**Background**

Toolmakers fit sets of compression springs behind the stripper plates of stamping dies. The springs hold the sheet flat before the punches enter it, then push it off them. Toolmakers order these springs by hole, rod, free length and load class, and expect a replacement to drop in. We need a metric ISO 10243 die spring, heavy load class, size 25 x 102.

**Goals**

- Rate of 73 N/mm, within 10%.
- Travel of 30% of the free length (30.6 mm) without the coils touching.
- One million strokes from 5 mm of preload to 20% travel (20.4 mm), at up to 200 strokes a minute.
- A full 30% stroke shortens a new spring by no more than 0.25 mm.
- Each end bears on its seat over at least 240 degrees.

**Constraints**

- It works in a flat-bottomed hole no smaller than 25 mm, over a rod no larger than 12.5 mm, or with either alone. At those sizes it must run free under load, with no more than 1 mm of play on diameter at rest.
- Free length 102 mm, within 1%, between two flat, parallel seats.
- Press oil, damp storage, and up to 100 C.
- Red all over, the standard's colour for the class.
- 50,000 a year, in lots among other sizes.
- The maker is a general spring and pressings firm. It forms wire, strip and sheet, machines, welds, heat-treats, grinds and finishes, and can call on steel mills, platers, moulders, test houses and specialist subcontractors.

---

## What the die asks of the spring

The standard fixes the envelope and the rate, so the work is in the wire section, the ends and the treatment of the steel.

- Rate may lie between 65.7 and 80.3 N/mm.
- Full travel is 0.3 x 102 = 30.6 mm. At the 77 N/mm I arrive at below, that is 77 x 30.6 = 2,356 N.
- In long-life use the force cycles between 77 x 5 = 385 N and 77 x 20.4 = 1,571 N.
- The ring between hole and rod is (25 - 12.5) / 2 = 6.25 mm wide. Coating, swelling and running clearance must come out of that.

## Filling the ring without going solid

The spring may be guided by the hole alone or the rod alone, so the wire has to fill most of the ring. I set the bare outside diameter at 24.2 mm and the bore at 13.2 mm. The wire is then (24.2 - 13.2) / 2 = 5.5 mm wide and the mean diameter is 18.7 mm.

What remains is the wire's axial thickness. Thicker wire is stiffer, so it needs more turns to reach the same rate, and each turn takes up more height.

| Option | Result | Verdict |
|---|---|---|
| Round wire, 5.13 mm, the thinnest that keeps play to 1 mm on both hole and rod | 13.1 active turns even at 80.3 N/mm; solid after about 25 mm | Too little travel |
| Rectangular, 5.5 x 4.5 mm | About 15.6 active turns at 80.3 N/mm; solid after about 22 mm | Too little travel |
| Rectangular, 5.5 x 4.0 mm | Plenty of travel, but about 9% more stress than 4.2 mm | Gives away life |
| Rectangular, 5.5 x 4.2 mm | 14 active turns; solid after 34.2 mm | Chosen |

Thinner round wire could reach the rate and the travel, but it would hang loose on the rod or in the hole. The rectangle separates the two demands: its width guides, and its thickness sets rate and travel. The corners have a 1.5 mm radius.

**Rate.** The torsion constant of this section is about 66 mm4. With a shear modulus of 80 GPa, k = 4 x 80,000 x 66 / (pi x 18.7³ x 14) = 73 N/mm. The tight curvature of the wire raises that to an estimated 77.

**Travel.** The working pitch is 6.83 mm as coiled and 6.76 mm after setting. Less 4.2 mm of wire and 0.12 mm of coat, each turn can close by 2.44 mm, and 14 x 2.44 = 34.2 mm.

## Ends that stand square

| Option | Bearing | Verdict |
|---|---|---|
| Open ends, ground | At most 4.2 / 6.83 of a turn, 221 degrees, even with the tip ground to nothing | Under 240 degrees |
| Closed ends, ground | 275 degrees with 0.9 mm of tip left | Chosen |

At each end the pitch drops to 4.32 mm for 1.125 turns, so the tip lies along the next turn for 45 degrees. The 0.12 mm left between them is two coats of powder, which bridges the gap. Facing and grinding take 4.2 - 0.9 = 3.3 mm off the wire at the tip and run out after 3.3 / 4.32 of a turn, which is 275 degrees. The two ends are alike, so the spring fits either way up. Total turns are 14 + 2 x 1.125 = 16.25.

The coiler crops the tip square. Its outer corner gets a chamfer set 0.7 mm in from the outside of the coil, tilted 45 degrees so that the cut clears the next turn.

## Stress at the bore, and why the spring is coiled long

At full travel the wire carries 2,356 x 9.35 = 22,000 N mm of torque. For a sharp-cornered section that gives 22,000 / (0.22 x 5.5 x 4.2²) = about 1,030 MPa of shear. Round corners and curvature raise it to an estimated 1,380 MPa on the bore side. I take the shear yield of the hardened steel as about 1,000 MPa, so an untreated spring would yield at the bore on its first full stroke and lose length in the die.

I therefore make it yield before delivery. It is coiled and ground to 103 mm, then pressed three times on a rod to about 70 mm. This takes out the extra 1 mm and leaves a helpful opposite stress at the bore. The stop is trimmed for each lot, because yield varies.

Fatigue also starts at the bore. My estimate of the safety factor for the 5 to 20.4 mm cycle is 0.7 without shot-peening and just over 1 with it, before counting the benefit of presetting. I therefore peen it as well.

## Steel, coat and process

| Item | Material | Process | What it asks of the shape |
|---|---|---|---|
| Wire | Spring steel, chrome-silicon 54SiCr6 | Bought profile-rolled and annealed, in coils | One section throughout; keystone-shaped, thinner on the bore side, because coiling thickens it there |
| Spring | The same, hardened to 52 HRC | CNC coiling, end facing, hardening, grinding, deburring | One diameter and one hand; pitch changes only near the ends |
| Skin | The same | Shot-peening, then presetting, both bought in | Open gaps that let shot reach the bore; 1 mm of extra length |
| Coat | Zinc phosphate under red powder, 0.06 mm | Spray and bake | Room in both fits |

Coiling strains the edges of the wire by 2.75 / 9.35 = 29%. That is a lot to ask of hardened wire, so I coil it annealed and harden it afterwards. Most of the 3.3 mm at each tip is faced off while the steel is soft. About 0.3 mm stays for grinding after hardening, which also corrects distortion.

At 50,000 a year, in lots, a CNC coiler suits the job: a change of size is mostly a matter of settings. I choose powder over plating because acid pickling and electroplating can embrittle steel this hard. Phosphating carries some of the same risk, so its bath and the bake after it must be settled before release.

## From coil to die

The order is fixed by what each step would undo: coil, face the ends, harden, grind, deburr, peen, preset, phosphate, powder coat. Peening follows hardening, which would otherwise relax the peened skin. The coat comes last, so that it also covers the ground faces.

The spring needs no assembly. In the die, the springs drop into their holes, the stripper plate goes on, and the stripper bolts are tightened evenly to their shoulders, which sets the preload.

## Check against the brief

| Target | Verdict |
|---|---|
| Rate 73 N/mm within 10% | Not shown yet: the estimated 77 N/mm is only 4% under the 80.3 limit. Number of turns to be settled on load-tested samples before release; each lot to be load-tested |
| 30.6 mm without coils touching | Met, 34.2 mm |
| One million strokes to 20% travel | Estimated safety factor just over 1 before counting the benefit of presetting, too thin to rely on untested; to be tested from 5 mm of preload at 200 strokes a minute |
| Full stroke shortens it by 0.25 mm at most | To be tested on the first preset lot |
| Bearing of 240 degrees | Met, 275 degrees at both ends |
| Free in a 25 mm hole, 1 mm of play at most | Met: 24.32 mm coated, 0.68 mm of play; about 0.6 mm left when swollen under load |
| Free on a 12.5 mm rod, 1 mm of play at most | Met: 13.08 mm coated, 0.58 mm of play |
| Free length 102 mm within 1% | 103 mm as ground, 102 mm intended after presetting; to be tested |
| Oil, damp, 100 C | Steel chosen for the heat, coat for oil and damp; rusting, also in the gap under each tip, softening of the coat in oil and loss of load when hot to be tested |
| Red all over | Met, ground faces included |
| 50,000 a year | Process chosen for it; capacity at the peening and presetting supplier to be confirmed |

Weak spots that remain, the first still open:

- The rate sits high in its band. Wire less than 0.1 mm too thick would take it over the limit, so wire thickness needs close control. If samples run high, 14.5 active turns would bring 77 down to about 74 N/mm and still leave 32 mm of travel.
- At the full 30.6 mm of travel, life is limited. Long life is expected only for the 20% stroke.
- The spring must not be closed solid in use. That would set it further, to an estimated 101.4 mm.
- At 102 / 18.7 = 5.5 mean diameters long it can buckle if a seat tilts, so it always needs the hole or the rod.

design.py (build123d, millimetres) builds the pieces and their assembly, and ends with product, the parts list, where each made piece names the folder of its shop programs. Its other words: bodies: what moves as one, the first standing still; order: each copy with the way it comes from, and how far; part_of: the larger machine; yearly: how many are made in a year; spec: the ratings, loads, sizes and flows of such a product.

FILE: design.py
from build123d import *


FREE_LENGTH = 102  # as sold, within 1%
SET = 1  # coiled, ground and drawn so much longer; the bought-in presetting takes it out
HOLE_D, ROD_D = 25, 12.5  # the ISO 10243 pocket and guide rod
OUTSIDE_D = HOLE_D - 0.8  # room for the coat, and to swell under load
BORE_D = ROD_D + 0.7
WIRE_T = 4.2  # along the axis
WIRE_R = 1.5  # corners of the wire
ACTIVE_TURNS = 14
TIP_TURNS = 1 / 8  # each tip lies on the next turn for this far
TIP_T = 0.9  # what grinding leaves of the wire at its end
TIP_INSET = 0.7  # the tip's outer corner is chamfered so far in from the outside of the coil
TIP_CHAMFER = (45, 15)  # its tilt from the ground face, which clears the next turn, and its slant from the tangent
TIP_ANGLE = 38
COAT = 0.06  # powder; it bridges the gap under each tip
HRC = 52  # shot-peened and preset after hardening
RATE = 77  # N/mm; the class asks for 73 within 10%
TRAVEL = 0.3 * FREE_LENGTH  # the most that the heavy class allows, 20% for long life; the coils touch at 34.2

GROUND_LENGTH = FREE_LENGTH + SET
WIRE_W = (OUTSIDE_D - BORE_D) / 2
COIL_R = (OUTSIDE_D - WIRE_W) / 2
END_TURNS = 1 + TIP_TURNS
END_PITCH = WIRE_T + 2 * COAT
START_Z = TIP_T - WIRE_T / 2
PITCH = (GROUND_LENGTH - 2 * START_Z - 2 * END_TURNS * END_PITCH) / ACTIVE_TURNS
CHAMFER_PLANE = Plane((OUTSIDE_D / 2 - TIP_INSET, 0, 0),
                      z_dir=Vector(0, 0, -1).rotate(Axis.Y, -TIP_CHAMFER[0]).rotate(Axis.Z, -TIP_CHAMFER[1]))
# The far end is the near end turned over
FAR_END = Pos(Z=GROUND_LENGTH) * Rot(Z=360 * (2 * END_TURNS + ACTIVE_TURNS)) * Rot(X=180)


def coil(z, after, turns, pitch):
    """Right-hand turns of wire that begin at height z, so many turns after the tip."""
    with BuildPart() as wire:
        with BuildLine():
            Helix(pitch, turns * pitch, COIL_R, center=(0, 0, z))
        with BuildSketch(Plane.XZ):
            with Locations((COIL_R, z)):
                RectangleRounded(WIRE_W, WIRE_T, WIRE_R)
        sweep(is_frenet=True)
    return wire.part.rotate(Axis.Z, 360 * after)


def make_die_spring():
    with BuildPart() as end:
        # Blunt tip: the coiler crops the wire square, not on the slant
        add(coil(START_Z, 0, TIP_TURNS, END_PITCH))
        split(bisect_by=CHAMFER_PLANE, keep=Keep.BOTTOM)
        # Closed turn, ground flat for 275 degrees from the tip
        add(coil(START_Z + TIP_TURNS * END_PITCH, TIP_TURNS, 1, END_PITCH))
        split(bisect_by=Plane.XY, keep=Keep.TOP)
    with BuildPart() as spring:
        add(coil(START_Z + END_TURNS * END_PITCH, END_TURNS, ACTIVE_TURNS, PITCH))
        add(end.part)
        add(FAR_END * end.part)
    return spring.part


if __name__ == "__main__":
    assembly = Compound(children=[
        Location((0, 0, OUTSIDE_D / 2), (-90, 0, TIP_ANGLE)) * make_die_spring(),  # Die spring-1
    ])

product = {
    "name": "Die spring ISO 10243, heavy load, 25 x 102",
    "yearly": 50000,
    "part_of": "stamping die",
    # The grade is chrome-silicon spring steel 54SiCr6, and the paint is powder over phosphate
    "pieces": {"Die spring": {"folder": "die_spring", "material": "spring steel", "finish": "#c41a20 paint"}},
    "bodies": {"spring": ["Die spring-1"]},
    "order": [{"put": ["Die spring-1"]}],
    "spec": {
        "size": [OUTSIDE_D, GROUND_LENGTH, OUTSIDE_D],
        "grams": 152,
        "mates": [["Die spring-1", f"ISO 10243 hole {HOLE_D}"], ["Die spring-1", f"ISO 10243 rod {ROD_D}"]],
        # The force bears on the whole ground face, against a seat at the far end, in a pocket or on a rod
        "loads": [{"on": "Die spring-1", "newtons": round(RATE * TRAVEL), "way": [0, 1, 0], "at": [0, 0, OUTSIDE_D / 2]}],
    },
}
